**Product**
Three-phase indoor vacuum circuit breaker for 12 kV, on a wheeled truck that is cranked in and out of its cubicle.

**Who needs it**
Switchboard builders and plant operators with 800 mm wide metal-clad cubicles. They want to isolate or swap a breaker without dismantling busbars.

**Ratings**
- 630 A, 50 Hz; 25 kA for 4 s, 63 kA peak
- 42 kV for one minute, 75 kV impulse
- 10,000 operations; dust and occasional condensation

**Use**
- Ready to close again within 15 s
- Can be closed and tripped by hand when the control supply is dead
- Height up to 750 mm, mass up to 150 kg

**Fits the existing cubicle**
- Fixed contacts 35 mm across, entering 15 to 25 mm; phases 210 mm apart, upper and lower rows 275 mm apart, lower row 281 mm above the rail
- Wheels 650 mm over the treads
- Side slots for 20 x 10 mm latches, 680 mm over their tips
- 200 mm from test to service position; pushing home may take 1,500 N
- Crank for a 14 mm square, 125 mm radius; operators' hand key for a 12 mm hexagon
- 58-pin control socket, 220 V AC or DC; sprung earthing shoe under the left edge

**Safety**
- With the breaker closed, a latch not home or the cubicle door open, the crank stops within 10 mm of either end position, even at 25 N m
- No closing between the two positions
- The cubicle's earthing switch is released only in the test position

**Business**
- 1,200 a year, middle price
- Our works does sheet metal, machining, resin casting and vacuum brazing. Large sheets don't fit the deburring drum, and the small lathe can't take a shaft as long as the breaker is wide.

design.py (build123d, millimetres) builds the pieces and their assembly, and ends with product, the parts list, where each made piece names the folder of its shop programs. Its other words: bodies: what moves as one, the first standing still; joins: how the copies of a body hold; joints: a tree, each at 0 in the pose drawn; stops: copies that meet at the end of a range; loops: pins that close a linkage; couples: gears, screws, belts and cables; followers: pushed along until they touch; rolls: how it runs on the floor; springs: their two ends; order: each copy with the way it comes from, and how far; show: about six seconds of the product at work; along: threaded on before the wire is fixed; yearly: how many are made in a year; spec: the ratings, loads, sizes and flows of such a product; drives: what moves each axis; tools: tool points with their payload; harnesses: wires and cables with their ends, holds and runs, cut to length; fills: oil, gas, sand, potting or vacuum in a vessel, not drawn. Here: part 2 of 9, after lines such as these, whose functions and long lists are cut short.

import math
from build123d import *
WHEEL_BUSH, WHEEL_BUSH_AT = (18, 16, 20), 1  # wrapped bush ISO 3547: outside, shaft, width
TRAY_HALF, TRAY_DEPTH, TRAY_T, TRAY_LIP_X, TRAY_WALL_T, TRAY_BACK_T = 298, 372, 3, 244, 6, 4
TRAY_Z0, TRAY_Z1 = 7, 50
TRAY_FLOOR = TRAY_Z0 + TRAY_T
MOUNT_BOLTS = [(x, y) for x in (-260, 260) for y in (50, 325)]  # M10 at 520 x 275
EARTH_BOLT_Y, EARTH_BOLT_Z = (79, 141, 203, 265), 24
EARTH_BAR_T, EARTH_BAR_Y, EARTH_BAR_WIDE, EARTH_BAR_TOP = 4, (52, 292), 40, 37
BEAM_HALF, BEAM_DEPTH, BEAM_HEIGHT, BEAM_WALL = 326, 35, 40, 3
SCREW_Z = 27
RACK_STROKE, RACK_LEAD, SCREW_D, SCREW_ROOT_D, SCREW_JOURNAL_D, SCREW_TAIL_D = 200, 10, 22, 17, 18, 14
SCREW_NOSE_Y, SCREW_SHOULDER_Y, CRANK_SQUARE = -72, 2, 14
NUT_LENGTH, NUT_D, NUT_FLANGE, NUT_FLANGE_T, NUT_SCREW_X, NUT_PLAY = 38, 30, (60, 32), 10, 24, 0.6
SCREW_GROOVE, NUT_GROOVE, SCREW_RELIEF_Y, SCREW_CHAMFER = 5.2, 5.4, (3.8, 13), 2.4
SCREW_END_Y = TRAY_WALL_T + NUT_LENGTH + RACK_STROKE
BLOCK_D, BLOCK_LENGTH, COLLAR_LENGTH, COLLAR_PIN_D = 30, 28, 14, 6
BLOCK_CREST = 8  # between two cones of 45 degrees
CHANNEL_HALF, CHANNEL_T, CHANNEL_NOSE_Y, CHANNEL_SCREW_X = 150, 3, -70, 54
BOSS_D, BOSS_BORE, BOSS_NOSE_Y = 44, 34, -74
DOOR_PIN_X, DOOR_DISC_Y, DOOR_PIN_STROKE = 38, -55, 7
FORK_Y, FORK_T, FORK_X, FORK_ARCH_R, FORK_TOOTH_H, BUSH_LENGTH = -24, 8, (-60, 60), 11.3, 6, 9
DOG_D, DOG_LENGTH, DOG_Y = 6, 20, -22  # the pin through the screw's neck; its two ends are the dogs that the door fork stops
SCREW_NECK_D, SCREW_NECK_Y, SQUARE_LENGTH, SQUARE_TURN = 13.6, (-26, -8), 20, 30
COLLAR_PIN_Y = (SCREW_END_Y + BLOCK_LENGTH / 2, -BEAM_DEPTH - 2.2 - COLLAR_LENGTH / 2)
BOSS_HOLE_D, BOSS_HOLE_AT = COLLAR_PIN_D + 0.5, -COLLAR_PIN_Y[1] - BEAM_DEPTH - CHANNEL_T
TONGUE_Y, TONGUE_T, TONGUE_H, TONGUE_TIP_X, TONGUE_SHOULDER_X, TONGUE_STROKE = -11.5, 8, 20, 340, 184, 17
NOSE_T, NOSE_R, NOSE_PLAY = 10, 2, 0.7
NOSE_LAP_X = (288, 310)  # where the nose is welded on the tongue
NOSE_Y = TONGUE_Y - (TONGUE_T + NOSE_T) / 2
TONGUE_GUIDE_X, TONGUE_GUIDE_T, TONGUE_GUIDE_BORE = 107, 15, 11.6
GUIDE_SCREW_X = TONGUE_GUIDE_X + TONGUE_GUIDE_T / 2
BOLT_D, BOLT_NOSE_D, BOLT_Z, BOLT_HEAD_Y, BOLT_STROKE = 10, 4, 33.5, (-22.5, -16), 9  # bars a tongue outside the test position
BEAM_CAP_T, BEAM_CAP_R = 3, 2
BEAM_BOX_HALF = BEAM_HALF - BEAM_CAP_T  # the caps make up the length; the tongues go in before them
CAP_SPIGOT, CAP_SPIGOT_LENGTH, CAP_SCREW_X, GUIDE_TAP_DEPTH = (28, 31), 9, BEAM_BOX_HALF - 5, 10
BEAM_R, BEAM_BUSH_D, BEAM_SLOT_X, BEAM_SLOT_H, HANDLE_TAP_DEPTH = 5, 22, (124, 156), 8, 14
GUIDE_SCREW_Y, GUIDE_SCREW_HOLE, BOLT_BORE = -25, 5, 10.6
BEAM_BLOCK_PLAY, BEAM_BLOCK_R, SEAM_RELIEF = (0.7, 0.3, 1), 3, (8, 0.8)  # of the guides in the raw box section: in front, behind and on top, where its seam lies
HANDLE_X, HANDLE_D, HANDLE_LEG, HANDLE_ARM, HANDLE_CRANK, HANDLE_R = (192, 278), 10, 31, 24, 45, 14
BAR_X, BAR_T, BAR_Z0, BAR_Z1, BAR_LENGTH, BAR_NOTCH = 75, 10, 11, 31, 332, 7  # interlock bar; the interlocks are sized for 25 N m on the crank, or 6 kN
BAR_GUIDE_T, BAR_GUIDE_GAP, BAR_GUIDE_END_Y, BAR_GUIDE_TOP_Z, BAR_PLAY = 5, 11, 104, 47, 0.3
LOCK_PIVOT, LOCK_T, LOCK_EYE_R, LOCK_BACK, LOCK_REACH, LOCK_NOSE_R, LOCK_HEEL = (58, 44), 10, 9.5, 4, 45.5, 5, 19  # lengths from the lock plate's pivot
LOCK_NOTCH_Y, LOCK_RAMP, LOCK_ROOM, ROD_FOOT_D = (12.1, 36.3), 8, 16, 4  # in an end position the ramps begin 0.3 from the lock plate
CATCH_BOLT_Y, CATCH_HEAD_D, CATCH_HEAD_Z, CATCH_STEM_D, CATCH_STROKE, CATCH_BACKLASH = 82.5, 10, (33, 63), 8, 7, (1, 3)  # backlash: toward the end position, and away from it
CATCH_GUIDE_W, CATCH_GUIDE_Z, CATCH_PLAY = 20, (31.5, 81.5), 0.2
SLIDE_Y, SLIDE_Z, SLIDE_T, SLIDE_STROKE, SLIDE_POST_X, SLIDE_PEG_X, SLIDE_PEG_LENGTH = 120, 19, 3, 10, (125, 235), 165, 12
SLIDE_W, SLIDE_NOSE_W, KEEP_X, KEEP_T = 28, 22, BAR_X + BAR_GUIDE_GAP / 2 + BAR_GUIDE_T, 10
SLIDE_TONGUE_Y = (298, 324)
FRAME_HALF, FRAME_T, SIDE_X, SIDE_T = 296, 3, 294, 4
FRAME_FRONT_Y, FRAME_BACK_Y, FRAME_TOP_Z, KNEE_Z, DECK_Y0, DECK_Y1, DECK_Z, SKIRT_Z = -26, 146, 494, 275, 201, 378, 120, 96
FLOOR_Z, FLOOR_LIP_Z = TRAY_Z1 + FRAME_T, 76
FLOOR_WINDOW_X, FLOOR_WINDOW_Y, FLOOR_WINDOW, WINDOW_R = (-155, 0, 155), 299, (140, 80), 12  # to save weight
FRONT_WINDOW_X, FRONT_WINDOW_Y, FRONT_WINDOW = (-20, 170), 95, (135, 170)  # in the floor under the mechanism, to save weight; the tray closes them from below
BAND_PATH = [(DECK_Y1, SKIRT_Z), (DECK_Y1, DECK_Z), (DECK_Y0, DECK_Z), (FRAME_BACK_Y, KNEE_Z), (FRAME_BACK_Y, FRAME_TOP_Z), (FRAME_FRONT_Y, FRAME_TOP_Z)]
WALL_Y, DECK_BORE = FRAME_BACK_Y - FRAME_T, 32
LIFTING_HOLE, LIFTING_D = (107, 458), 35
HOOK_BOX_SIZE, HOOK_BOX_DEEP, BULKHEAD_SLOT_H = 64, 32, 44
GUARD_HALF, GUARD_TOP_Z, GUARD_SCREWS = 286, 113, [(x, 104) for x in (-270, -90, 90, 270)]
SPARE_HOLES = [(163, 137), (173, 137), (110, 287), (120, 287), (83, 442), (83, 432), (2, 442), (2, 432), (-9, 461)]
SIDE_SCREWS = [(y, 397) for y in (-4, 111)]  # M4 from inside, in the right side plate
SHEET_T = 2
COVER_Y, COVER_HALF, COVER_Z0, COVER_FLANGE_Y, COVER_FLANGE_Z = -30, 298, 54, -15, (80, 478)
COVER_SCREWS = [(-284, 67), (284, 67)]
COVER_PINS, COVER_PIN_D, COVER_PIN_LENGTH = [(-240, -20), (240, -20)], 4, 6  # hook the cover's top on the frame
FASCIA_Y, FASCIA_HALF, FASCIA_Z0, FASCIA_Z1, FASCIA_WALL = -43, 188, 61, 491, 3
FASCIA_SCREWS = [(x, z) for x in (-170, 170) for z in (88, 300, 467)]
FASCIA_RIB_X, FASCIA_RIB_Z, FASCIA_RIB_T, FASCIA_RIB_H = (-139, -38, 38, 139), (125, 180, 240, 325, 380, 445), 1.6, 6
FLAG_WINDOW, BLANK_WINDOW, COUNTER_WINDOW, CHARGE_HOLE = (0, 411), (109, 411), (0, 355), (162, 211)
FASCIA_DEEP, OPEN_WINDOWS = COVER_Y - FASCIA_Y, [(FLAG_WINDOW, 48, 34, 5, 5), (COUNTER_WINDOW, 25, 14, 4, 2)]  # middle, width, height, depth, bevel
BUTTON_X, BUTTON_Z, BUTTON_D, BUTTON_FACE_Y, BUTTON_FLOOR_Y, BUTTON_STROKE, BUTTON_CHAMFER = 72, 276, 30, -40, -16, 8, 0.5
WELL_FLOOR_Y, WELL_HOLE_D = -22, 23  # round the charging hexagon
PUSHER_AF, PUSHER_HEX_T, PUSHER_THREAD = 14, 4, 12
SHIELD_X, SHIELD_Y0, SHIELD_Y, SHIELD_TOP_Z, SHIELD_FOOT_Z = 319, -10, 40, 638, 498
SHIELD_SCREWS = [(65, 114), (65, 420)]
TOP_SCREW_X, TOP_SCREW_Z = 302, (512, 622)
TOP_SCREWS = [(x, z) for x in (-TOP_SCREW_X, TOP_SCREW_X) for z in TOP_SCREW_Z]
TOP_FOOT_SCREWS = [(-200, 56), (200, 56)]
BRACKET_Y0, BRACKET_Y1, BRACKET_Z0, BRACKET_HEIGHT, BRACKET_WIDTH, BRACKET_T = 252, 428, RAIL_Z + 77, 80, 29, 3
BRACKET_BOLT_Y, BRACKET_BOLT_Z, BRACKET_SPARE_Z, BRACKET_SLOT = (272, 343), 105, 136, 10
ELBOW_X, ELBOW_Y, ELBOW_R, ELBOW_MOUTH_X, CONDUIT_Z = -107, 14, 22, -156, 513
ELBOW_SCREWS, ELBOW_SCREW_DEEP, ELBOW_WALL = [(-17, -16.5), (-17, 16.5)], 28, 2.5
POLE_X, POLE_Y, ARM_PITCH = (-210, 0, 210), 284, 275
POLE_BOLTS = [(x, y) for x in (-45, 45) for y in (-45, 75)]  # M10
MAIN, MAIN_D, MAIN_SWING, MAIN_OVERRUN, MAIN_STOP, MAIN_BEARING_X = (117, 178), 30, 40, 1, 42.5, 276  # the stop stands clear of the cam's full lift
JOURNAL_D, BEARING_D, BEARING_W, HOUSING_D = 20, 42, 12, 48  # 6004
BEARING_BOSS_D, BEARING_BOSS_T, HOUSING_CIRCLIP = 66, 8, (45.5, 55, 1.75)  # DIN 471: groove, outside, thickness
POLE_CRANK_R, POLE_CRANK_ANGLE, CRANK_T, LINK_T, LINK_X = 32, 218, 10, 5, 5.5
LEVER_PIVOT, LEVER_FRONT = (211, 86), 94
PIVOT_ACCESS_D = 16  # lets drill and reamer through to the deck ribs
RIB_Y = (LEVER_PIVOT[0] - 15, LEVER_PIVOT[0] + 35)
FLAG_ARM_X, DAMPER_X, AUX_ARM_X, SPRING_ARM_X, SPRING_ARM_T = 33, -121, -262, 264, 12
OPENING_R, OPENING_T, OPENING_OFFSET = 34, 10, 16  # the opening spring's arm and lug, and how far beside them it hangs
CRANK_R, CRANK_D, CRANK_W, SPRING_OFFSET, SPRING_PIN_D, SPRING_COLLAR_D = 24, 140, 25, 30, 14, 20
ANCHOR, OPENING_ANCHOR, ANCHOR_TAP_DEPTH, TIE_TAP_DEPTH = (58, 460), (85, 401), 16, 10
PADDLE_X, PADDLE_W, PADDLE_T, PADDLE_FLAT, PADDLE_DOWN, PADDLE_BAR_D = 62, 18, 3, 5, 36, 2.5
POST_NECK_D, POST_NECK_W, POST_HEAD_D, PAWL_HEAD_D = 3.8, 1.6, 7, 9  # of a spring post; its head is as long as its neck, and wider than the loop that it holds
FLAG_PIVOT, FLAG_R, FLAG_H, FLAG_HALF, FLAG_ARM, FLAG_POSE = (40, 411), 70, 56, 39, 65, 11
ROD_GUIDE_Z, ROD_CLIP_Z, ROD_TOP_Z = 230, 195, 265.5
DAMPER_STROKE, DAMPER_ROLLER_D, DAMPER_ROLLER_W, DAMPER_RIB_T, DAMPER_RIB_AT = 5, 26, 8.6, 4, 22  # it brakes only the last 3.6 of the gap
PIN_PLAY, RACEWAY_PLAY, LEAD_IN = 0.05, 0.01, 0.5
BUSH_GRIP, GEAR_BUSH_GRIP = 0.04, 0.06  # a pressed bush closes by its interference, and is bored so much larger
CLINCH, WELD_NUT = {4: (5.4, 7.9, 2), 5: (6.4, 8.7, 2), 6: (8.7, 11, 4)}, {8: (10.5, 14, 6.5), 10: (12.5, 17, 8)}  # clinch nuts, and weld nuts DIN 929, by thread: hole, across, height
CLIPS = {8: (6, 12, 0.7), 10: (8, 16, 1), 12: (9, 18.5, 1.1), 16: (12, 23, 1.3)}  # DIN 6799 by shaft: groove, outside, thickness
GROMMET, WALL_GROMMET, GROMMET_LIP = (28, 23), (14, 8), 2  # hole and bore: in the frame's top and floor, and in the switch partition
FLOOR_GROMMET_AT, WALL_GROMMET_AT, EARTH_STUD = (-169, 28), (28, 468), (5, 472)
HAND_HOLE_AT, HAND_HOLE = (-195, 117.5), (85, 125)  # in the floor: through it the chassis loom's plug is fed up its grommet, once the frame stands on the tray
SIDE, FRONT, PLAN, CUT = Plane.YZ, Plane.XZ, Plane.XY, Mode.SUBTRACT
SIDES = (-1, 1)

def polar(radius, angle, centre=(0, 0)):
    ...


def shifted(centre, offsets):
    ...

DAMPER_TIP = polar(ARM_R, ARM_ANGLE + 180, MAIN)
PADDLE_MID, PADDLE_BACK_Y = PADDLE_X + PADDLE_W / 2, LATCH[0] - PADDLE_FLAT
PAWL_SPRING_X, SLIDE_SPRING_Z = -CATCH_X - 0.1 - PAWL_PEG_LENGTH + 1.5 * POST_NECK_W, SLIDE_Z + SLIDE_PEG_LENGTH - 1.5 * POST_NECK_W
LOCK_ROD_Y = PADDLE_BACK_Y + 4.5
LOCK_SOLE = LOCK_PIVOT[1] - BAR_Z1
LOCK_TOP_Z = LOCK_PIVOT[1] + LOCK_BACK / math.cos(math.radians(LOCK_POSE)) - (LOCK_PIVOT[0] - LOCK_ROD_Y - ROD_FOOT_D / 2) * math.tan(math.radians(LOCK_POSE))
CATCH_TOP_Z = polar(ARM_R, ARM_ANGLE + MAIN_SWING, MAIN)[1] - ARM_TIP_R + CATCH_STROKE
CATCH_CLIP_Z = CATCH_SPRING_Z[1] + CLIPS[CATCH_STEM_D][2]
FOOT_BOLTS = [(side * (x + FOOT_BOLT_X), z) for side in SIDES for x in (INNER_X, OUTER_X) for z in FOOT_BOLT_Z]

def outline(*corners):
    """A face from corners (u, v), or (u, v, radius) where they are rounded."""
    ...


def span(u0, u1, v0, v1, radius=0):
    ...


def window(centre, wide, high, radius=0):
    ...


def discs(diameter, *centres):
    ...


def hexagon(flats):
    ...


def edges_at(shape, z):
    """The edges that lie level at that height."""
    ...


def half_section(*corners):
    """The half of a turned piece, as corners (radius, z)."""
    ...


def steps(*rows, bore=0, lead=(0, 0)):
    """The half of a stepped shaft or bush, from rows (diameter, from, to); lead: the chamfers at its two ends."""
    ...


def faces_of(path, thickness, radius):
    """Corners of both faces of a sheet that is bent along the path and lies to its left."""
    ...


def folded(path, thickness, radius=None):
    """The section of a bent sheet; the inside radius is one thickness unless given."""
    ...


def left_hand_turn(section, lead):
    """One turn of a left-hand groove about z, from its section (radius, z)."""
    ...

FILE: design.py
def make_wheel_axle():
    with BuildPart() as axle:
        revolve(steps((10, -14, 0), (WHEEL_BUSH[1] - PIN_PLAY, 0, 22), (20, 22, 26), lead=(LEAD_IN, 0)), Axis.Z)  # M10 at the inner end
        chamfer(axle.edges().filter_by(GeomType.CIRCLE).sort_by(Axis.Z)[-1], 0.8)
    return axle.part


def make_guide_pin():  # finds its socket in the cubicle in the service position
    with BuildPart() as pin:
        revolve(half_section((0, -15), (5, -15), (5, 0), (9, 0), (9, 26), (2, 44), (0, 44)), Axis.Z)  # M10
    return pin.part


def make_earth_bar():  # wraps the tray's left edge; the cubicle's sprung earthing shoe slides on its smooth underside, inboard of the wheels
    y0, y1 = EARTH_BAR_Y
    path = [(EARTH_BAR_WIDE - TRAY_HALF, TRAY_Z0), (-TRAY_HALF, TRAY_Z0), (-TRAY_HALF, EARTH_BAR_TOP)]
    with BuildPart() as bar:
        extrude(FRONT.offset(-y0) * folded(path, EARTH_BAR_T, 2 * TRAY_T), amount=y0 - y1)
        extrude(SIDE.offset(-TRAY_HALF) * discs(6.6, *[(y, EARTH_BOLT_Z) for y in EARTH_BOLT_Y]), amount=-EARTH_BAR_T, mode=CUT)
    return bar.part


def beam_section(inset=0.0):
    return SIDE * window((-BEAM_DEPTH / 2, SCREW_Z), BEAM_DEPTH - 2 * inset, BEAM_HEIGHT - 2 * inset, BEAM_R - inset)


def handle_slots():
    return [FRONT.offset(BEAM_DEPTH) * window((side * (x - TONGUE_STROKE / 2), SCREW_Z), TONGUE_STROKE + HANDLE_D, HANDLE_D + 0.4, HANDLE_D / 2) for side in SIDES for x in HANDLE_X]


def beam_slot():
    return FRONT.offset(BEAM_DEPTH) * span(*BEAM_SLOT_X, SCREW_Z - BEAM_SLOT_H / 2, SCREW_Z + BEAM_SLOT_H / 2, 2.5)


def fork_slot():  # the door fork goes in through it
    return PLAN.offset(SCREW_Z) * window((sum(FORK_X) / 2, FORK_Y + DOOR_PIN_STROKE + FORK_T / 2), FORK_X[1] - FORK_X[0] + FORK_T + 2, FORK_T + 1, FORK_T / 2 + 0.5)


def make_beam():  # with the channel and the boss welded on, it bears the screw's 6 kN
    face, bolts = FRONT.offset(BEAM_DEPTH), [(side * GUIDE_SCREW_X, BOLT_Z) for side in SIDES]
    with BuildPart() as beam:
        extrude(beam_section(), amount=BEAM_BOX_HALF, both=True)
        extrude(beam_section(BEAM_WALL), amount=BEAM_BOX_HALF, both=True, mode=CUT)
        extrude(FRONT * discs(BEAM_BUSH_D, (0, SCREW_Z)), amount=BEAM_DEPTH, mode=CUT)
        extrude(FRONT * discs(8.2, (DOOR_PIN_X, SCREW_Z)), amount=BEAM_DEPTH, mode=CUT)
        extrude(face * discs(5, *[(side * CHANNEL_SCREW_X, SCREW_Z) for side in SIDES]), amount=-BEAM_WALL, mode=CUT)  # M5
        extrude(fork_slot(), amount=BEAM_HEIGHT, mode=CUT)
        extrude(PLAN.offset(SCREW_Z) * window((0, DOG_Y + 4), DOG_D + 1, DOG_D + 9, DOG_D / 2), amount=BEAM_HEIGHT, mode=CUT)  # the dogs' pin is driven in through it
        for slot in (beam_slot(), *handle_slots()):
            extrude(slot, amount=-BEAM_WALL, mode=CUT)
        extrude(FRONT * discs(11, *[(side * x, SCREW_Z) for side in SIDES for x in HANDLE_X]), amount=BEAM_WALL, mode=CUT)  # for the handles' screws
        extrude(FRONT * discs(BOLT_D, *bolts), amount=BEAM_WALL, mode=CUT)
        extrude(discs(GUIDE_SCREW_HOLE, *[(side * GUIDE_SCREW_X, GUIDE_SCREW_Y) for side in SIDES]), amount=SCREW_Z, mode=CUT)
        extrude(FRONT * discs(GUIDE_SCREW_HOLE, *[(side * CAP_SCREW_X, SCREW_Z) for side in SIDES]), amount=BEAM_WALL, mode=CUT)
    return beam.part


BEAM_FLOOR_Z = SCREW_Z - BEAM_HEIGHT / 2 + BEAM_WALL


def beam_block():
    """Slides loosely into the beam, clear of its seam, and is screwed to its floor."""
    (before, behind, above), (wide, deep), seam = BEAM_BLOCK_PLAY, SEAM_RELIEF, -BEAM_DEPTH / 2
    top = BEAM_FLOOR_Z + BEAM_HEIGHT - 2 * BEAM_WALL - above
    with BuildPart() as block:
        with BuildSketch(SIDE):
            add(span(BEAM_WALL + before - BEAM_DEPTH, -BEAM_WALL - behind, BEAM_FLOOR_Z, top, BEAM_BLOCK_R))
            add(outline((seam - wide / 2, top), (seam - wide / 2 + deep, top - deep), (seam + wide / 2 - deep, top - deep), (seam + wide / 2, top)), mode=CUT)
        extrude(amount=TONGUE_GUIDE_T / 2, both=True)
        extrude(PLAN.offset(BEAM_FLOOR_Z) * discs(4, (0, GUIDE_SCREW_Y)), amount=GUIDE_TAP_DEPTH, mode=CUT)  # M4
    return block.part


def nose_window():
    return SIDE * window((NOSE_Y, 0), NOSE_T + NOSE_PLAY, TONGUE_H + NOSE_PLAY)


def cap_spigot():  # screwed to the beam's back wall, clear of its seam
    return SIDE * window((-BEAM_WALL - CAP_SPIGOT[0] / 2, 0), *CAP_SPIGOT, BEAM_BLOCK_R)


def make_beam_cap():
    """Along x from the end of the box section, as on the right side; it closes the beam flush all round."""
    with BuildPart() as cap:
        extrude(Pos(0, 0, -SCREW_Z) * beam_section(), amount=BEAM_CAP_T)
        fillet(cap.faces().sort_by(Axis.X)[-1].edges(), BEAM_CAP_R)
        extrude(cap_spigot(), amount=-CAP_SPIGOT_LENGTH)
        extrude(nose_window(), amount=CAP_SPIGOT_LENGTH, both=True, mode=CUT)
        extrude(FRONT.offset(BEAM_WALL) * discs(4, (CAP_SCREW_X - BEAM_BOX_HALF, 0)), amount=GUIDE_TAP_DEPTH, mode=CUT)  # M4
    return cap.part


def make_tongue_guide():
    with BuildPart() as guide:
        add(beam_block())
        extrude(SIDE * discs(TONGUE_GUIDE_BORE, (TONGUE_Y, SCREW_Z)), amount=TONGUE_GUIDE_T, both=True, mode=CUT)
        extrude(FRONT * discs(BOLT_BORE, (0, BOLT_Z)), amount=BEAM_DEPTH, mode=CUT)
    return guide.part


def make_tongue_bolt():  # the tray holds its nose in; once the tray leaves, its head springs into the tongue's notch
    with BuildPart() as bolt:
        revolve(steps((BOLT_D - 0.1, *BOLT_HEAD_Y), (BOLT_NOSE_D, BOLT_HEAD_Y[1], 0)), Axis.Z)
        chamfer(bolt.edges().filter_by(GeomType.CIRCLE).sort_by(Axis.Z)[-1], 0.6)
    return bolt.part


def make_bolt_bush():  # pressed into the beam's back, it guides and stops a tongue's bolt
    with BuildPart() as bush:
        revolve(steps((BOLT_D + BUSH_GRIP, BOLT_HEAD_Y[1] + BOLT_STROKE, 0), bore=BOLT_NOSE_D + 0.2, lead=(LEAD_IN, 0)), Axis.Z)
    return bush.part


def make_tongue():
    """Along x, as on the right side. Until it is right out, its tail stands behind the door fork, which then can't free the lead screw."""
    high, tail = TONGUE_H / 2, TONGUE_T / 2
    half = [(FORK_X[1] + 1, tail), (TONGUE_SHOULDER_X, tail), (TONGUE_SHOULDER_X, high), (NOSE_LAP_X[1], high, NOSE_R)]
    with BuildPart() as tongue:
        extrude(FRONT * outline(*half, *[(c[0], -c[1], *c[2:]) for c in half[::-1]]), amount=TONGUE_T / 2, both=True)
        extrude(FRONT * discs(5.5, *[(x, 0) for x in HANDLE_X]), amount=TONGUE_T, both=True, mode=CUT)
        extrude(FRONT * discs(BOLT_D + 1, (GUIDE_SCREW_X, BOLT_Z - SCREW_Z)), amount=TONGUE_T, both=True, mode=CUT)  # for the bolt
    return tongue.part


def make_tongue_nose():
    """Along x, as on the right side; it slides in the beam's cap, and enters the cubicle's slot."""
    high = TONGUE_H / 2
    with BuildPart() as nose:
        extrude(FRONT * outline((NOSE_LAP_X[0], -high), (TONGUE_TIP_X, -high, NOSE_R), (TONGUE_TIP_X, high, NOSE_R), (NOSE_LAP_X[0], high)), amount=NOSE_T / 2, both=True)
    return nose.part


def handle_corners():
    """A bow with parallel legs, whose grip is cranked upward."""
    half, knee = (HANDLE_X[1] - HANDLE_X[0]) / 2, (-HANDLE_LEG, 0)
    left = [(-half, 0, 0), (-half, *knee), (-half, *polar(HANDLE_ARM, 180 - HANDLE_CRANK, knee))]
    return left + [(-x, y, z) for x, y, z in left[::-1]]


def make_handle():
    ends = [(corner[0], 0) for corner in handle_corners()[::5]]
    with BuildPart() as handle:
        with BuildLine() as path:
            FilletPolyline(*handle_corners(), radius=HANDLE_R)
        sweep(FRONT * discs(HANDLE_D, ends[0]), path.line)
        extrude(FRONT * discs(5, *ends), amount=HANDLE_TAP_DEPTH, mode=CUT)  # M5
    return handle.part


def make_channel():
    y0, low, high = -BEAM_DEPTH, SCREW_Z - BEAM_HEIGHT / 2, SCREW_Z + BEAM_HEIGHT / 2
    with BuildPart() as channel:
        extrude(SIDE * folded([(CHANNEL_NOSE_Y, low), (y0, low), (y0, high), (CHANNEL_NOSE_Y, high)], CHANNEL_T), amount=CHANNEL_HALF, both=True)
        for side in SIDES:
            extrude(outline((side * CHANNEL_HALF, y0 - 8), (side * CHANNEL_HALF, CHANNEL_NOSE_Y), (side * (CHANNEL_HALF - 22), CHANNEL_NOSE_Y)), amount=high, mode=CUT)
            extrude(window((side * 72, y0 - 15), 24, 6, 3), amount=SCREW_Z, mode=CUT)
        web = FRONT.offset(BEAM_DEPTH)
        extrude(span(-20, 20, CHANNEL_NOSE_Y, y0), amount=high, mode=CUT)
        extrude(web * span(-20, 20, low + 2 * CHANNEL_T, high - 2 * CHANNEL_T), amount=CHANNEL_T)
        extrude(web * span(-17, 17, low, high), amount=CHANNEL_T)
        extrude(web * discs(29, (0, SCREW_Z)), amount=CHANNEL_T, mode=CUT)
        extrude(web * discs(8.5, (DOOR_PIN_X, SCREW_Z)), amount=CHANNEL_T, mode=CUT)
        extrude(web * discs(5.5, *[(side * CHANNEL_SCREW_X, SCREW_Z) for side in SIDES]), amount=CHANNEL_T, mode=CUT)
        extrude(web * span(BEAM_SLOT_X[0], CHANNEL_HALF, SCREW_Z - BEAM_SLOT_H / 2, SCREW_Z + BEAM_SLOT_H / 2), amount=CHANNEL_T, mode=CUT)
    return channel.part


def make_crank_boss(drilled=True):
    """Guides the 28 socket of the racking crank."""
    long = -BOSS_NOSE_Y - BEAM_DEPTH - CHANNEL_T
    with BuildPart() as boss:
        revolve(half_section((BOSS_BORE / 2, 0), (BOSS_D / 2, 0), (BOSS_D / 2, long, 1), (BOSS_BORE / 2, long, 1)), Axis.Z)
        if drilled:
            extrude(SIDE * discs(BOSS_HOLE_D, (0, BOSS_HOLE_AT)), amount=BOSS_D, both=True, mode=CUT)  # the collar's pin is driven through it
    return boss.part


def lead_screw_profile():
    """Its neck, between the two bushes, carries the dogs and lets the door fork's tooth pass."""
    journal, (neck, neck_end), (collar, thread_start) = SCREW_JOURNAL_D - PIN_PLAY, SCREW_NECK_Y, SCREW_RELIEF_Y
    return steps((journal, SCREW_NOSE_Y, neck), (SCREW_NECK_D, neck, neck_end), (journal, neck_end, SCREW_SHOULDER_Y), (SCREW_D, SCREW_SHOULDER_Y, collar),
                 (SCREW_ROOT_D - 0.2, collar, thread_start), (SCREW_D, thread_start, SCREW_END_Y), (SCREW_TAIL_D - PIN_PLAY, SCREW_END_Y, SCREW_END_Y + BLOCK_LENGTH))


def crank_square():
    return PLAN.offset(SCREW_NOSE_Y) * outline(*[polar(CRANK_SQUARE / math.sqrt(2), SQUARE_TURN + 45 + 90 * k) for k in range(4)])

def make_lead_screw():
    """Along z, which points to the rear; square thread 22 x 10, left hand."""
    half = SCREW_GROOVE / 2
    groove = left_hand_turn([(SCREW_ROOT_D / 2, -half), (SCREW_D / 2 + 1, -half), (SCREW_D / 2 + 1, half), (SCREW_ROOT_D / 2, half)], RACK_LEAD)
    with BuildPart() as screw:
        revolve(lead_screw_profile(), Axis.Z)
        chamfer([edges_at(screw, z).sort_by(SortBy.LENGTH)[-1] for z in (SCREW_RELIEF_Y[1], SCREW_END_Y)], SCREW_CHAMFER)
        with Locations(*[(0, 0, z) for z in range(RACK_LEAD, SCREW_END_Y + 1, RACK_LEAD)]):
            add(groove, mode=CUT)
        extrude(PLAN.offset(SCREW_NOSE_Y) * discs(SCREW_D) - crank_square(), amount=SQUARE_LENGTH, mode=CUT)
        extrude(FRONT * discs(DOG_D, (0, DOG_Y)), amount=SCREW_D, both=True, mode=CUT)
        for plane, y in zip((FRONT, SIDE), COLLAR_PIN_Y):
            extrude(plane * discs(COLLAR_PIN_D, (0, y)), amount=SCREW_D, both=True, mode=CUT)
    return screw.part


def make_lead_nut():
    inner, outer, near, far = SCREW_ROOT_D / 2 - 1, (SCREW_D + NUT_PLAY) / 2, (RACK_LEAD - NUT_GROOVE) / 2, (RACK_LEAD + NUT_GROOVE) / 2
    groove = left_hand_turn([(inner, near), (outer, near), (outer, far), (inner, far)], RACK_LEAD)
    with BuildPart() as nut:
        extrude(PLAN.offset(TRAY_WALL_T) * window((0, 0), *NUT_FLANGE), amount=NUT_FLANGE_T)
        extrude(PLAN.offset(TRAY_WALL_T) * discs(NUT_D), amount=NUT_LENGTH)
        extrude(discs(SCREW_ROOT_D + NUT_PLAY), amount=TRAY_WALL_T + NUT_LENGTH, mode=CUT)
        with Locations(*[(0, 0, z) for z in range(-RACK_LEAD, TRAY_WALL_T + NUT_LENGTH, RACK_LEAD)]):
            add(groove, mode=CUT)
        extrude(discs(6.6, (-NUT_SCREW_X, 0), (NUT_SCREW_X, 0)), amount=TRAY_WALL_T + NUT_FLANGE_T, mode=CUT)
    return nut.part


def make_screw_collar():
    with BuildPart() as collar:
        revolve(steps((27, 0, COLLAR_LENGTH), bore=SCREW_JOURNAL_D), Axis.Z)
        extrude(FRONT * discs(COLLAR_PIN_D, (0, COLLAR_LENGTH / 2)), amount=BLOCK_D, both=True, mode=CUT)
    return collar.part


def make_interlock_block():  # ends the racking stroke; its cones press the position switches
    middle, crest, foot = BLOCK_LENGTH / 2, BLOCK_CREST / 2, (BLOCK_CREST + BLOCK_D - SCREW_D) / 2
    with BuildPart() as block:
        revolve(half_section((SCREW_TAIL_D / 2, 0), (SCREW_D / 2, 0), (SCREW_D / 2, middle - foot), (BLOCK_D / 2, middle - crest), (BLOCK_D / 2, middle + crest), (SCREW_D / 2, middle + foot),
                             (SCREW_D / 2, BLOCK_LENGTH), (SCREW_TAIL_D / 2, BLOCK_LENGTH)), Axis.Z)
        extrude(FRONT * discs(COLLAR_PIN_D, (0, middle)), amount=BLOCK_D, both=True, mode=CUT)
    return block.part


def flanged_bush(bore, outside, length, flange_d, flange_t):
    """The flange stands on z = 0, the body hangs below."""
    with BuildPart() as bush:
        revolve(steps((outside, -length, 0), (flange_d, 0, flange_t), bore=bore, lead=(LEAD_IN, 0)), Axis.Z)
    return bush.part


def make_screw_bush():
    return flanged_bush(SCREW_JOURNAL_D + BUSH_GRIP, BEAM_BUSH_D + BUSH_GRIP, BUSH_LENGTH, 25, SCREW_SHOULDER_Y - 0.1)


def make_door_pin():
    """Along z from its disc toward the front; the cubicle's door pushes it in. The fork is pressed on over a short taper."""
    groove, _, clip = CLIPS[8]
    back, seat = DOOR_DISC_Y, DOOR_DISC_Y - FORK_Y - FORK_T
    shank = [(0, back - 3), (4, back - 3), (4, back - clip - 0.05), (groove / 2, back - clip - 0.05), (groove / 2, back), (4, back), (4, seat - 1), (4.015, seat), (4.015, 0)]
    with BuildPart() as pin:
        revolve(half_section(*shank, (12, 0), (12, 3), (6.5, 3), (6.5, 6), (4, 6), (4, 12), (0, 12)), Axis.Z)
    return pin.part


def make_door_fork():
    """Its one tooth stops the screw's dogs until both tongues are out and the cubicle's door is shut. It springs back wherever they stand within 45 degrees of upright."""
    high = BEAM_HEIGHT / 2 - BEAM_WALL - 0.3
    with BuildPart() as fork:
        with BuildSketch(FRONT):
            add(span(*FORK_X, -high, high, 2))
            add([discs(2 * FORK_ARCH_R), span(-FORK_ARCH_R, FORK_ARCH_R, -BEAM_HEIGHT, 0)], mode=CUT)
            add(span(SCREW_NECK_D / 2 + 0.3, FORK_ARCH_R + 1, -FORK_TOOTH_H / 2, FORK_TOOTH_H / 2, 0.5))
            add(discs(8, (DOOR_PIN_X, 0)), mode=CUT)
        extrude(amount=-FORK_T)
    return fork.part


def make_bar_guide():  # two carry the lock plate's pivot, and take the catch guide's thrust to the tray's front
    half = CATCH_GUIDE_W / 2 + 0.1
    with BuildPart() as guide:
        with BuildSketch(SIDE):
            add([outline((TRAY_WALL_T, TRAY_FLOOR), (BAR_GUIDE_END_Y, TRAY_FLOOR), (BAR_GUIDE_END_Y, BAR_GUIDE_TOP_Z, 3), (TRAY_WALL_T, BAR_GUIDE_TOP_Z)), discs(2 * LOCK_EYE_R, LOCK_PIVOT)])
            add([span(CATCH_BOLT_Y - half, CATCH_BOLT_Y + half, *CATCH_GUIDE_Z), discs(10.2, LOCK_PIVOT)], mode=CUT)
        extrude(amount=BAR_GUIDE_T / 2, both=True)
    return guide.part


def make_interlock_bar():  # keeps the beam from turning; for the test and the service position it has a ramped notch for the lock plate and a square one for the catch bolt
    floor, top = BAR_Z1 - BAR_NOTCH, []
    for way, (before, behind) in ((0, CATCH_BACKLASH), (RACK_STROKE, CATCH_BACKLASH[::-1])):
        y0, y1 = (y + way for y in LOCK_NOTCH_Y)
        y2, y3 = CATCH_BOLT_Y + way - CATCH_HEAD_D / 2 - before, CATCH_BOLT_Y + way + CATCH_HEAD_D / 2 + behind
        top += [(y0 - LOCK_RAMP, BAR_Z1, 1), (y0, floor), (y1, floor), (y1 + LOCK_RAMP, BAR_Z1, 1), (y2, BAR_Z1), (y2, floor), (y3, floor), (y3, BAR_Z1)]
    with BuildPart() as bar:
        extrude(SIDE * outline((BAR_LENGTH, BAR_Z1, 3), (BAR_LENGTH, BAR_Z0, 1), (0, BAR_Z0), (0, BAR_Z1), *top), amount=BAR_T / 2, both=True)
        extrude(SIDE * window((SLIDE_Y, SLIDE_Z + SLIDE_T / 2), SLIDE_NOSE_W + 3, SLIDE_T + 5), amount=BAR_T, both=True, mode=CUT)
    return bar.part


def make_lock_plate():  # drawn as it rides on the bar between the end positions, where it holds the lock rod up; its long sole bridges the catch's notches
    nose, neck = -LOCK_REACH - LOCK_NOSE_R, 6 - LOCK_SOLE
    with BuildPart() as plate:
        with BuildSketch(SIDE):
            add(outline((nose, -LOCK_SOLE, LOCK_NOSE_R), (-LOCK_HEEL, -LOCK_SOLE, 3), (5 - LOCK_HEEL, neck), (0, neck), (0, LOCK_BACK), (nose, LOCK_BACK, LOCK_NOSE_R)))
            add(discs(2 * LOCK_EYE_R))
            add(discs(10.2), mode=CUT)
        extrude(amount=LOCK_T / 2, both=True)
    return plate.part


def make_catch_guide():  # the cone that the larger drill leaves stops the catch bolt's head
    (low, high), seat, wide, narrow = CATCH_GUIDE_Z, CATCH_HEAD_Z[1], (CATCH_HEAD_D + CATCH_PLAY) / 2, (CATCH_STEM_D + CATCH_PLAY) / 2
    with BuildPart() as guide:
        extrude(PLAN.offset(low) * window((0, 0), CATCH_GUIDE_W, CATCH_GUIDE_W), amount=high - low)
        revolve(half_section((0, low), (wide, low), (wide, seat), (narrow, seat + 0.6 * (wide - narrow)), (narrow, high), (0, high)), Axis.Z, mode=CUT)
    return guide.part


def make_catch_bolt():  # a closed breaker holds it down in a square notch of the interlock bar, so that it takes the racking thrust in shear
    groove, _, clip = CLIPS[CATCH_STEM_D]
    seat = CATCH_CLIP_Z - clip - 0.05
    with BuildPart() as bolt:
        revolve(steps((CATCH_HEAD_D, *CATCH_HEAD_Z), (CATCH_STEM_D, CATCH_HEAD_Z[1], seat), (groove, seat, CATCH_CLIP_Z), (CATCH_STEM_D, CATCH_CLIP_Z, CATCH_TOP_Z), lead=(0, LEAD_IN)), Axis.Z)
    return bolt.part


def make_lock_rod():  # stands behind the closing paddle while the truck is between its positions
    groove, _, clip = CLIPS[8]
    at, long = ROD_CLIP_Z - LOCK_TOP_Z, ROD_TOP_Z - LOCK_TOP_Z
    with BuildPart() as rod:
        revolve(steps((8, 0, at - clip - 0.05), (groove, at - clip - 0.05, at), (8, at, long)), Axis.Z)
        chamfer(rod.edges().filter_by(GeomType.CIRCLE).sort_by(Axis.Z)[0], (8 - ROD_FOOT_D) / 2)
    return rod.part


def make_earthing_slide():
    """The cubicle's earthing switch pushes its tongue in, which only the test position lets it do."""
    tip, shoulder, (y0, y1) = BAR_X + BAR_T / 2 + 1, BAR_X + BAR_T / 2 + SLIDE_STROKE, SLIDE_TONGUE_Y
    nose, body = ([SLIDE_Y + side * wide / 2 for side in SIDES] for wide in (SLIDE_NOSE_W, SLIDE_W))
    with BuildPart() as slide:
        extrude(outline((tip, nose[0], 1), (shoulder, nose[0]), (shoulder, body[0], 0.5), (270, body[0], 6), (270, y0, 4), (TRAY_HALF + 12, y0, 2), (TRAY_HALF + 12, y1, 2), (250, y1, 8),
                        (250, body[1], 6), (shoulder, body[1], 0.5), (shoulder, nose[1]), (tip, nose[1], 1)), amount=SLIDE_T)
        for x in SLIDE_POST_X:
            extrude(span(x - 4, x + 21, SLIDE_Y - 4.15, SLIDE_Y + 4.15, 4), amount=SLIDE_T, mode=CUT)
        extrude(discs(6, (SLIDE_PEG_X, SLIDE_Y)), amount=SLIDE_T, mode=CUT)
    return slide.part


def make_slide_keep():  # holds the slide beside the bar against the racking thrust
    top = SLIDE_Z + SLIDE_T + 2
    with BuildPart() as keep:
        with BuildSketch(SIDE):
            add(outline((-SLIDE_W, TRAY_FLOOR), (SLIDE_W, TRAY_FLOOR), (SLIDE_W, top, 3), (-SLIDE_W, top, 3)))
            add(span(-SLIDE_W / 2 - BAR_PLAY, SLIDE_W / 2 + BAR_PLAY, SLIDE_Z - BAR_PLAY, top), mode=CUT)
        extrude(amount=KEEP_T)
    return keep.part


def make_slide_post():  # its neck takes the slide's spring
    groove, _, clip = CLIPS[8]
    seat, neck = SLIDE_Z - TRAY_FLOOR, SLIDE_SPRING_Z - POST_NECK_W / 2 - TRAY_FLOOR
    top = seat + SLIDE_T + 0.3
    with BuildPart() as post:
        revolve(steps((8, -TRAY_T, 0), (14, 0, seat), (8, seat, top), (groove, top, top + clip + 0.05), (8, top + clip + 0.05, neck), (POST_NECK_D, neck, neck + POST_NECK_W), (POST_HEAD_D, neck + POST_NECK_W, neck + 2 * POST_NECK_W)), Axis.Z)
    return post.part


# ================================================================ frame
def pole_bolt_places():
    return [(x + u, POLE_Y + v) for x in POLE_X for u, v in POLE_BOLTS]


def make_frame_band():
    """Top, back, slope and pole deck in one folded sheet."""
    top, deck = PLAN.offset(FRAME_TOP_Z), PLAN.offset(DECK_Z)
    with BuildPart() as band:
        extrude(SIDE * folded(BAND_PATH, FRAME_T), amount=FRAME_HALF, both=True)
        for side in SIDES:
            extrude(span(side * SIDE_X, side * FRAME_HALF, BRACKET_Y0 - 2, DECK_Y1), amount=DECK_Z, mode=CUT)
        extrude(deck * discs(DECK_BORE, *[(x, POLE_Y) for x in POLE_X]), amount=-FRAME_T, mode=CUT)
        extrude(deck * discs(11, *pole_bolt_places()), amount=-FRAME_T, mode=CUT)
        extrude(top * discs(GROMMET[0], (ELBOW_X, ELBOW_Y)), amount=-FRAME_T, mode=CUT)
        extrude(top * discs(4, *shifted((ELBOW_X, ELBOW_Y), ELBOW_SCREWS)), amount=-FRAME_T, mode=CUT)
        extrude(top * discs(CLINCH[6][0], *TOP_FOOT_SCREWS), amount=-FRAME_T, mode=CUT)
        extrude(top * discs(COVER_PIN_D + 1, *COVER_PINS), amount=-FRAME_T, mode=CUT)
        extrude(FRONT.offset(-WALL_Y) * discs(9, *FOOT_BOLTS), amount=-FRAME_T, mode=CUT)
        extrude(FRONT.offset(-DECK_Y1) * discs(CLINCH[5][0], *GUARD_SCREWS), amount=FRAME_T, mode=CUT)
    return band.part


def make_frame_floor():
    lip_y = COVER_Y + SHEET_T
    with BuildPart() as floor:
        extrude(SIDE * folded([(lip_y, FLOOR_LIP_Z), (lip_y, TRAY_Z1), (DECK_Y1, TRAY_Z1)], FRAME_T), amount=FRAME_HALF, both=True)
        extrude(FRONT.offset(-lip_y) * discs(CLINCH[6][0], *COVER_SCREWS), amount=-FRAME_T, mode=CUT)
        extrude(discs(11, *MOUNT_BOLTS), amount=FLOOR_Z, mode=CUT)
        extrude(discs(28, *pole_bolt_places()), amount=FLOOR_Z, mode=CUT)  # for the socket
        for x in FLOOR_WINDOW_X:
            extrude(window((x, FLOOR_WINDOW_Y), *FLOOR_WINDOW, WINDOW_R), amount=FLOOR_Z, mode=CUT)
        for x in FRONT_WINDOW_X:
            extrude(window((x, FRONT_WINDOW_Y), *FRONT_WINDOW, WINDOW_R), amount=FLOOR_Z, mode=CUT)
        extrude(discs(9, (DAMPER_X, DAMPER_TIP[0])), amount=FLOOR_Z, mode=CUT)
        extrude(discs(8.4, (BAR_X, LOCK_ROD_Y)), amount=FLOOR_Z, mode=CUT)
        extrude(discs(GROMMET[0], FLOOR_GROMMET_AT), amount=FLOOR_Z, mode=CUT)  # the chassis loom's plug passes it
        extrude(window(HAND_HOLE_AT, *HAND_HOLE, WINDOW_R), amount=FLOOR_Z, mode=CUT)
        extrude(span(BAR_X - LOCK_ROOM, BAR_X + LOCK_ROOM, LOCK_PIVOT[0] - LOCK_ROOM, CATCH_BOLT_Y + LOCK_ROOM, 4), amount=FLOOR_Z, mode=CUT)  # for the lock plate's pivot and the catch
    return floor.part


def make_side_plate():
    inside = faces_of(BAND_PATH, FRAME_T, FRAME_T)[1]
    front = FRAME_FRONT_Y + 4
    with BuildPart() as plate:
        with BuildSketch(SIDE):
            add(outline((front, FLOOR_Z), (inside[0][0], FLOOR_Z), *inside[1:-1], (front, FRAME_TOP_Z - FRAME_T)))
            add(discs(LIFTING_D, LIFTING_HOLE), mode=CUT)
            add(discs(HOUSING_D, MAIN), mode=CUT)
            add(discs(PIVOT_ACCESS_D, LEVER_PIVOT), mode=CUT)
            add(discs(5, *SPARE_HOLES), mode=CUT)
            add(discs(4, *SIDE_SCREWS), mode=CUT)
            add(discs(CLINCH[6][0], *SHIELD_SCREWS), mode=CUT)
            add(discs(WELD_NUT[8][0], *[(y, BRACKET_BOLT_Z) for y in BRACKET_BOLT_Y]), mode=CUT)
        extrude(amount=SIDE_T)
    return plate.part


def make_bearing_boss(stock=0):  # welded inside a side plate and bored with it, it holds a main housing round its bearing; the shaft's journal goes in through its slot
    with BuildPart() as boss:
        with BuildSketch(SIDE):
            add(discs(BEARING_BOSS_D))
            add([discs(HOUSING_D - 2 * stock), span(-BEARING_BOSS_D, 0, -JOURNAL_D / 2 - 1, JOURNAL_D / 2 + 1)], mode=CUT)
        extrude(amount=BEARING_BOSS_T)
    return boss.part


def make_deck_rib():  # carries a pole lever's pivot
    with BuildPart() as rib:
        extrude(SIDE * span(*RIB_Y, FLOOR_Z, DECK_Z - FRAME_T), amount=LINK_T)
        extrude(SIDE * discs(10, LEVER_PIVOT), amount=LINK_T, mode=CUT)
    return rib.part


def make_deck_web():  # holds the deck down against the contact force, and a pole upright in a short circuit; welded on the side away from the pole's bolts
    corner = faces_of(BAND_PATH, FRAME_T, FRAME_T)[1][1]
    rear, top, _ = corner
    with BuildPart() as web:
        with BuildSketch(SIDE):
            add(outline((RIB_Y[0], FLOOR_Z), (rear, FLOOR_Z), corner, (RIB_Y[0], top)))
            add(discs(PIVOT_ACCESS_D, LEVER_PIVOT), mode=CUT)
        extrude(amount=FRAME_T / 2, both=True)
    return web.part


def make_bulkhead():  # ties the deck ribs together, and shuts the mechanism off from the room under the poles
    (y0, z0, _), (y1, z1, _) = faces_of(BAND_PATH, FRAME_T, FRAME_T)[1][2:4]
    back, top = FRONT.offset(-RIB_Y[0]), z0 + (z1 - z0) * (RIB_Y[0] - y0) / (y1 - y0)
    with BuildPart() as wall:
        with BuildSketch(back):
            add(span(SIDE_T - SIDE_X, SIDE_X - SIDE_T, FLOOR_Z, top))
            with Locations(*[(x, LEVER_PIVOT[1]) for x in POLE_X]):
                RectangleRounded(2 * LINK_X + 0.6, BULKHEAD_SLOT_H, 1, mode=CUT)
        extrude(amount=FRAME_T)
    return wall.part


def make_hook_box():  # behind a lifting hole, it keeps hook and fingers from the works; it serves either side
    t, size = SHEET_T, HOOK_BOX_SIZE
    wall = folded([(0, 0), (size, 0), (size, HOOK_BOX_DEEP)], t)
    with BuildPart() as box:
        extrude(SIDE * wall, amount=size - 3 * t)
        extrude(FRONT * wall, amount=3 * t - size)
    return box.part


def make_rear_guard():  # over the pole levers
    with BuildPart() as guard:
        with BuildSketch(FRONT.offset(-DECK_Y1)):
            add(span(-GUARD_HALF, GUARD_HALF, TRAY_Z1, GUARD_TOP_Z, 3))
            add(discs(5.5, *GUARD_SCREWS), mode=CUT)
        extrude(amount=-SHEET_T)
    return guard.part


def make_damper_rib():  # carries the damper's blow to the floor's lip and the bulkhead
    front = COVER_Y + SHEET_T + FRAME_T
    with BuildPart() as rib:
        extrude(SIDE * outline((front, FLOOR_Z, FRAME_T), (RIB_Y[0] - FRAME_T, FLOOR_Z), (RIB_Y[0] - FRAME_T, FLOOR_LIP_Z), (front, FLOOR_LIP_Z)), amount=DAMPER_RIB_T / 2, both=True)
    return rib.part


def make_spring_lug():
    y, z = OPENING_ANCHOR
    with BuildPart() as lug:
        extrude(SIDE * outline((WALL_Y, z - 35), (WALL_Y, z + 20), (y - 15, z + 20, 14), (y - 15, z - 14, 12)), amount=OPENING_T)
        extrude(SIDE * discs(SPRING_PIN_D - 2, OPENING_ANCHOR), amount=OPENING_T, mode=CUT)
    return lug.part


def shutter_bracket():
    """The right one, from the side plate's face; its flanges lift the cubicle's shutters."""
    z0, z1, t = BRACKET_Z0, BRACKET_Z0 + BRACKET_HEIGHT, BRACKET_T
    tab_x, tab_y = 9, BRACKET_Y1 + 2 * t
    with BuildPart() as bracket:
        extrude(FRONT.offset(-BRACKET_Y0) * folded([(BRACKET_WIDTH, z1), (0, z1), (0, z0), (BRACKET_WIDTH, z0)], t), amount=BRACKET_Y0 - BRACKET_Y1)
        extrude(SIDE.offset(tab_x) * folded([(BRACKET_Y1 - 1, z1 - t), (tab_y, z1 - t), (tab_y, z1 + 15)], t), amount=BRACKET_WIDTH - tab_x)
        extrude(SIDE.offset(tab_x) * folded([(tab_y, z0 - 15), (tab_y, z0 + t), (BRACKET_Y1 - 1, z0 + t)], t), amount=BRACKET_WIDTH - tab_x)
        tips = bracket.edges().filter_by(Axis.Y).group_by(Axis.Z)
        chamfer(tips[0] + tips[-1], 5)
        extrude(SIDE * window((BRACKET_BOLT_Y[0] + BRACKET_SLOT / 2, BRACKET_BOLT_Z), 9 + BRACKET_SLOT, 9, 4.5), amount=t, mode=CUT)
        extrude(SIDE * discs(9, (BRACKET_BOLT_Y[1], BRACKET_BOLT_Z)), amount=t, mode=CUT)
        extrude(SIDE * discs(10, *[(y, BRACKET_SPARE_Z) for y in BRACKET_BOLT_Y]), amount=t, mode=CUT)
    return bracket.part


def mirrored(part):
    with BuildPart() as other:
        add(part)
        mirror(about=SIDE, mode=Mode.REPLACE)
    return other.part


def make_right_shutter_bracket():
    return shutter_bracket()


def make_left_shutter_bracket():
    return mirrored(shutter_bracket())


# ================================================================ covers
def make_cover():
    top, face = FRAME_TOP_Z + SHEET_T, FRONT.offset(-COVER_Y)
    sides = [(-COVER_HALF, COVER_FLANGE_Y), (-COVER_HALF, COVER_Y), (COVER_HALF, COVER_Y), (COVER_HALF, COVER_FLANGE_Y)]
    with BuildPart() as cover:
        extrude(SIDE * folded([(COVER_FLANGE_Y, top), (COVER_Y, top), (COVER_Y, COVER_Z0)], SHEET_T), amount=COVER_HALF - 2 * SHEET_T, both=True)
        extrude(PLAN.offset(COVER_FLANGE_Z[0]) * folded(sides, SHEET_T), amount=COVER_FLANGE_Z[1] - COVER_FLANGE_Z[0])
        extrude(face * discs(7, *COVER_SCREWS), amount=-SHEET_T, mode=CUT)
        extrude(PLAN.offset(top) * discs(COVER_PIN_D, *COVER_PINS), amount=-SHEET_T, mode=CUT)
        extrude(face * discs(4, *FASCIA_SCREWS), amount=-SHEET_T, mode=CUT)
        extrude(face * discs(40, (-BUTTON_X, BUTTON_Z), (BUTTON_X, BUTTON_Z), CHARGE_HOLE), amount=-SHEET_T, mode=CUT)
        extrude(face * span(-FLAG_HALF - 4, FLAG_HALF + 4, 340, 458, 4), amount=-SHEET_T, mode=CUT)  # for flag and counter
    return cover.part


def fascia_ribs():
    back, half = FASCIA_DEEP - FASCIA_WALL, FASCIA_RIB_T / 2
    flank = [(half + 1, back + 0.5), (half + 1, back), (half, back, 0.6), (half - 0.15, back - FASCIA_RIB_H, 0.4)]
    section = outline(*flank, *[(-c[0], *c[1:]) for c in flank[::-1]])
    with BuildPart() as ribs:
        for x in FASCIA_RIB_X:
            extrude(Pos(x, (FASCIA_Z0 + FASCIA_Z1) / 2) * (FRONT * section), amount=(FASCIA_Z1 - FASCIA_Z0) / 2 - 2, both=True)
        for z in FASCIA_RIB_Z:
            extrude(Pos(0, z) * (SIDE * section), amount=FASCIA_HALF - 2, both=True)
    return ribs.part

def make_fascia():
    """Along z from the cover toward the front; its y is the height."""
    deep, wall, back, ribs = FASCIA_DEEP, FASCIA_WALL, FASCIA_DEEP - FASCIA_WALL, fascia_ribs()
    face, floor, bore = PLAN.offset(deep), COVER_Y - BUTTON_FLOOR_Y, BUTTON_D / 2 + 0.4
    rim = lambda inset, radius: span(inset - FASCIA_HALF, FASCIA_HALF - inset, FASCIA_Z0 + inset, FASCIA_Z1 - inset, radius)
    windows, buttons = (*OPEN_WINDOWS, (BLANK_WINDOW, 48, 34, 4.5, 4)), [(side * BUTTON_X, BUTTON_Z) for side in SIDES]
    pocket = revolve(half_section((0, floor - wall), (bore + 2.5, floor - wall, 2), (bore + 3, deep - 7, 2), (bore + 9, deep - 2), (0, deep - 2)), Axis.Z)
    hollow = revolve(half_section((0, floor - wall), (5.2, floor - wall), (5.2, floor), (bore, floor, 0.8), (bore + 0.4, deep - 4), (23, deep), (0, deep)), Axis.Z)
    sunk_to = COVER_Y - WELL_FLOOR_Y
    well = revolve(half_section((0, sunk_to - 2), (17.3, sunk_to - 2, 2), (17.8, back), (0, back)), Axis.Z)
    well_room = revolve(half_section((0, sunk_to - 2), (WELL_HOLE_D / 2, sunk_to - 2), (WELL_HOLE_D / 2, sunk_to), (15.1, sunk_to, 0.8), (15.5, deep), (0, deep)), Axis.Z)
    with BuildPart() as bead:  # round the face
        extrude(face * (rim(6, 2) - rim(7.2, 0.8)), amount=-0.6)
        fillet(edges_at(bead, deep - 0.6), 0.5)
    with BuildPart() as fascia:
        loft([rim(0, 2), face * rim(0.3, 1.7)])
        fillet(edges_at(fascia, deep), 1)
        extrude(rim(wall, 1.8), amount=back, taper=1.5, mode=CUT)
        for centre, wide, high, sunk, _ in windows:
            extrude(face.offset(-sunk) * window(centre, wide + 2, high + 2, 1), amount=sunk - wall, taper=-5)
        with Locations(*buttons):
            add(pocket)
        with Locations(CHARGE_HOLE):
            add(well)
        with Locations(*FASCIA_SCREWS):
            Cone(3.3, 3.5, back, align=(Align.CENTER, Align.CENTER, Align.MIN))
        fillet(edges_at(fascia, back), 0.9)
        add(ribs)
        add(bead.part, mode=CUT)
        for centre, wide, high, sunk, bevel in windows:
            through = sunk if centre != BLANK_WINDOW else 2
            loft([face.offset(-through) * window(centre, wide - 2 * bevel, high - 2 * bevel), face * window(centre, wide, high)], mode=CUT)
        with Locations(*buttons):
            add(hollow, mode=CUT)
        with Locations(CHARGE_HOLE):
            add(well_room, mode=CUT)
        with Locations(*FASCIA_SCREWS):
            Cylinder(1.4, back, align=(Align.CENTER, Align.CENTER, Align.MIN), mode=CUT)
    return fascia.part


def make_button():
    """Along z toward the front, from the floor of its pocket. Beyond the thread its hole is narrower than the crests, so that the core unscrews."""
    face, rim = BUTTON_FLOOR_Y - BUTTON_FACE_Y, BUTTON_D / 2
    with BuildPart() as button:
        revolve(half_section((2.5, 1.5 - FASCIA_WALL), (2.9, 1.1 - FASCIA_WALL), (3, -FASCIA_WALL), (4.8, -FASCIA_WALL), (5.05, face - 3, 0.6), (rim - 2.8, face - 3, 0.8), (rim - 2.6, BUTTON_STROKE), (rim - BUTTON_CHAMFER, BUTTON_STROKE),
                             (rim, BUTTON_STROKE + BUTTON_CHAMFER), (rim - 0.2, face, 2), (0, face), (0, face - 2.1), (1.85, face - 2.1, 0.6), (2, PUSHER_THREAD - 1.5), (2.5, PUSHER_THREAD - 1.5)), Axis.Z)  # M5
    return button.part


def pusher_profile(collar):
    long = PADDLE_BACK_Y - PADDLE_T - 0.2 - BUTTON_FLOOR_Y - FASCIA_WALL
    return half_section((0, -PUSHER_THREAD), (2.5, -PUSHER_THREAD), (2.5, 0), (collar / 2, 0), (collar / 2, PUSHER_HEX_T), (4, PUSHER_HEX_T), (4, long, 3.9), (0, long))  # M5


def make_pusher():  # screws into a button behind the fascia
    with BuildPart() as pusher:
        revolve(pusher_profile(PUSHER_AF - 1), Axis.Z)
        extrude(hexagon(PUSHER_AF), amount=PUSHER_HEX_T)
    return pusher.part


def side_shield():
    """The right one: a Z that closes the gap to the cubicle's wall."""
    t, foot_y, low = SHEET_T, 74, 58
    bend_x, web = SHIELD_X - 2 * t, FRONT.offset(-SHIELD_Y)
    with BuildPart() as shield:
        extrude(PLAN.offset(low) * folded([(SHIELD_X, SHIELD_Y0), (SHIELD_X, SHIELD_Y), (SIDE_X + t, SHIELD_Y), (SIDE_X + t, foot_y)], t), amount=SHIELD_TOP_Z - low)
        extrude(PLAN.offset(486) * span(SIDE_X, SIDE_X + 2 * t, SHIELD_Y - t, foot_y), amount=SHIELD_TOP_Z, mode=CUT)
        extrude(web * span(284, SIDE_X + 2 * t, SHIELD_FOOT_Z, SHIELD_TOP_Z), amount=t)
        extrude(span(bend_x, SHIELD_X, SHIELD_Y0, SHIELD_Y), amount=84, mode=CUT)
        extrude(web * outline((bend_x, low), (bend_x, low + 9), (bend_x - 8, low)), amount=t, mode=CUT)
        extrude(SIDE.offset(bend_x) * outline((SHIELD_Y0, SHIELD_TOP_Z - 6), (24, SHIELD_TOP_Z - 6), (32, SHIELD_TOP_Z), (SHIELD_Y0, SHIELD_TOP_Z)), amount=2 * t, mode=CUT)
        extrude(SIDE.offset(SIDE_X) * discs(6.6, *SHIELD_SCREWS), amount=t, mode=CUT)
        extrude(web * discs(5.5, *[(TOP_SCREW_X, z) for z in TOP_SCREW_Z]), amount=t, mode=CUT)
    return shield.part


def make_right_shield():
    return side_shield()


def make_left_shield():
    return mirrored(side_shield())


def make_top_shield():
    back = FRONT.offset(-SHIELD_Y)
    with BuildPart() as shield:
        extrude(SIDE * folded([(SHIELD_Y, SHIELD_TOP_Z), (SHIELD_Y, FRAME_TOP_Z), (SHIELD_Y + 28, FRAME_TOP_Z)], SHEET_T), amount=SIDE_X - 4, both=True)
        extrude(back * span(SHEET_T - SHIELD_X, SHIELD_X - SHEET_T, SHIELD_FOOT_Z + 2, SHIELD_TOP_Z, 2), amount=-SHEET_T)
        extrude(back * discs(CLINCH[5][0], *TOP_SCREWS), amount=-SHEET_T, mode=CUT)
        extrude(discs(6.6, *TOP_FOOT_SCREWS), amount=SHIELD_FOOT_Z, mode=CUT)
    return shield.part
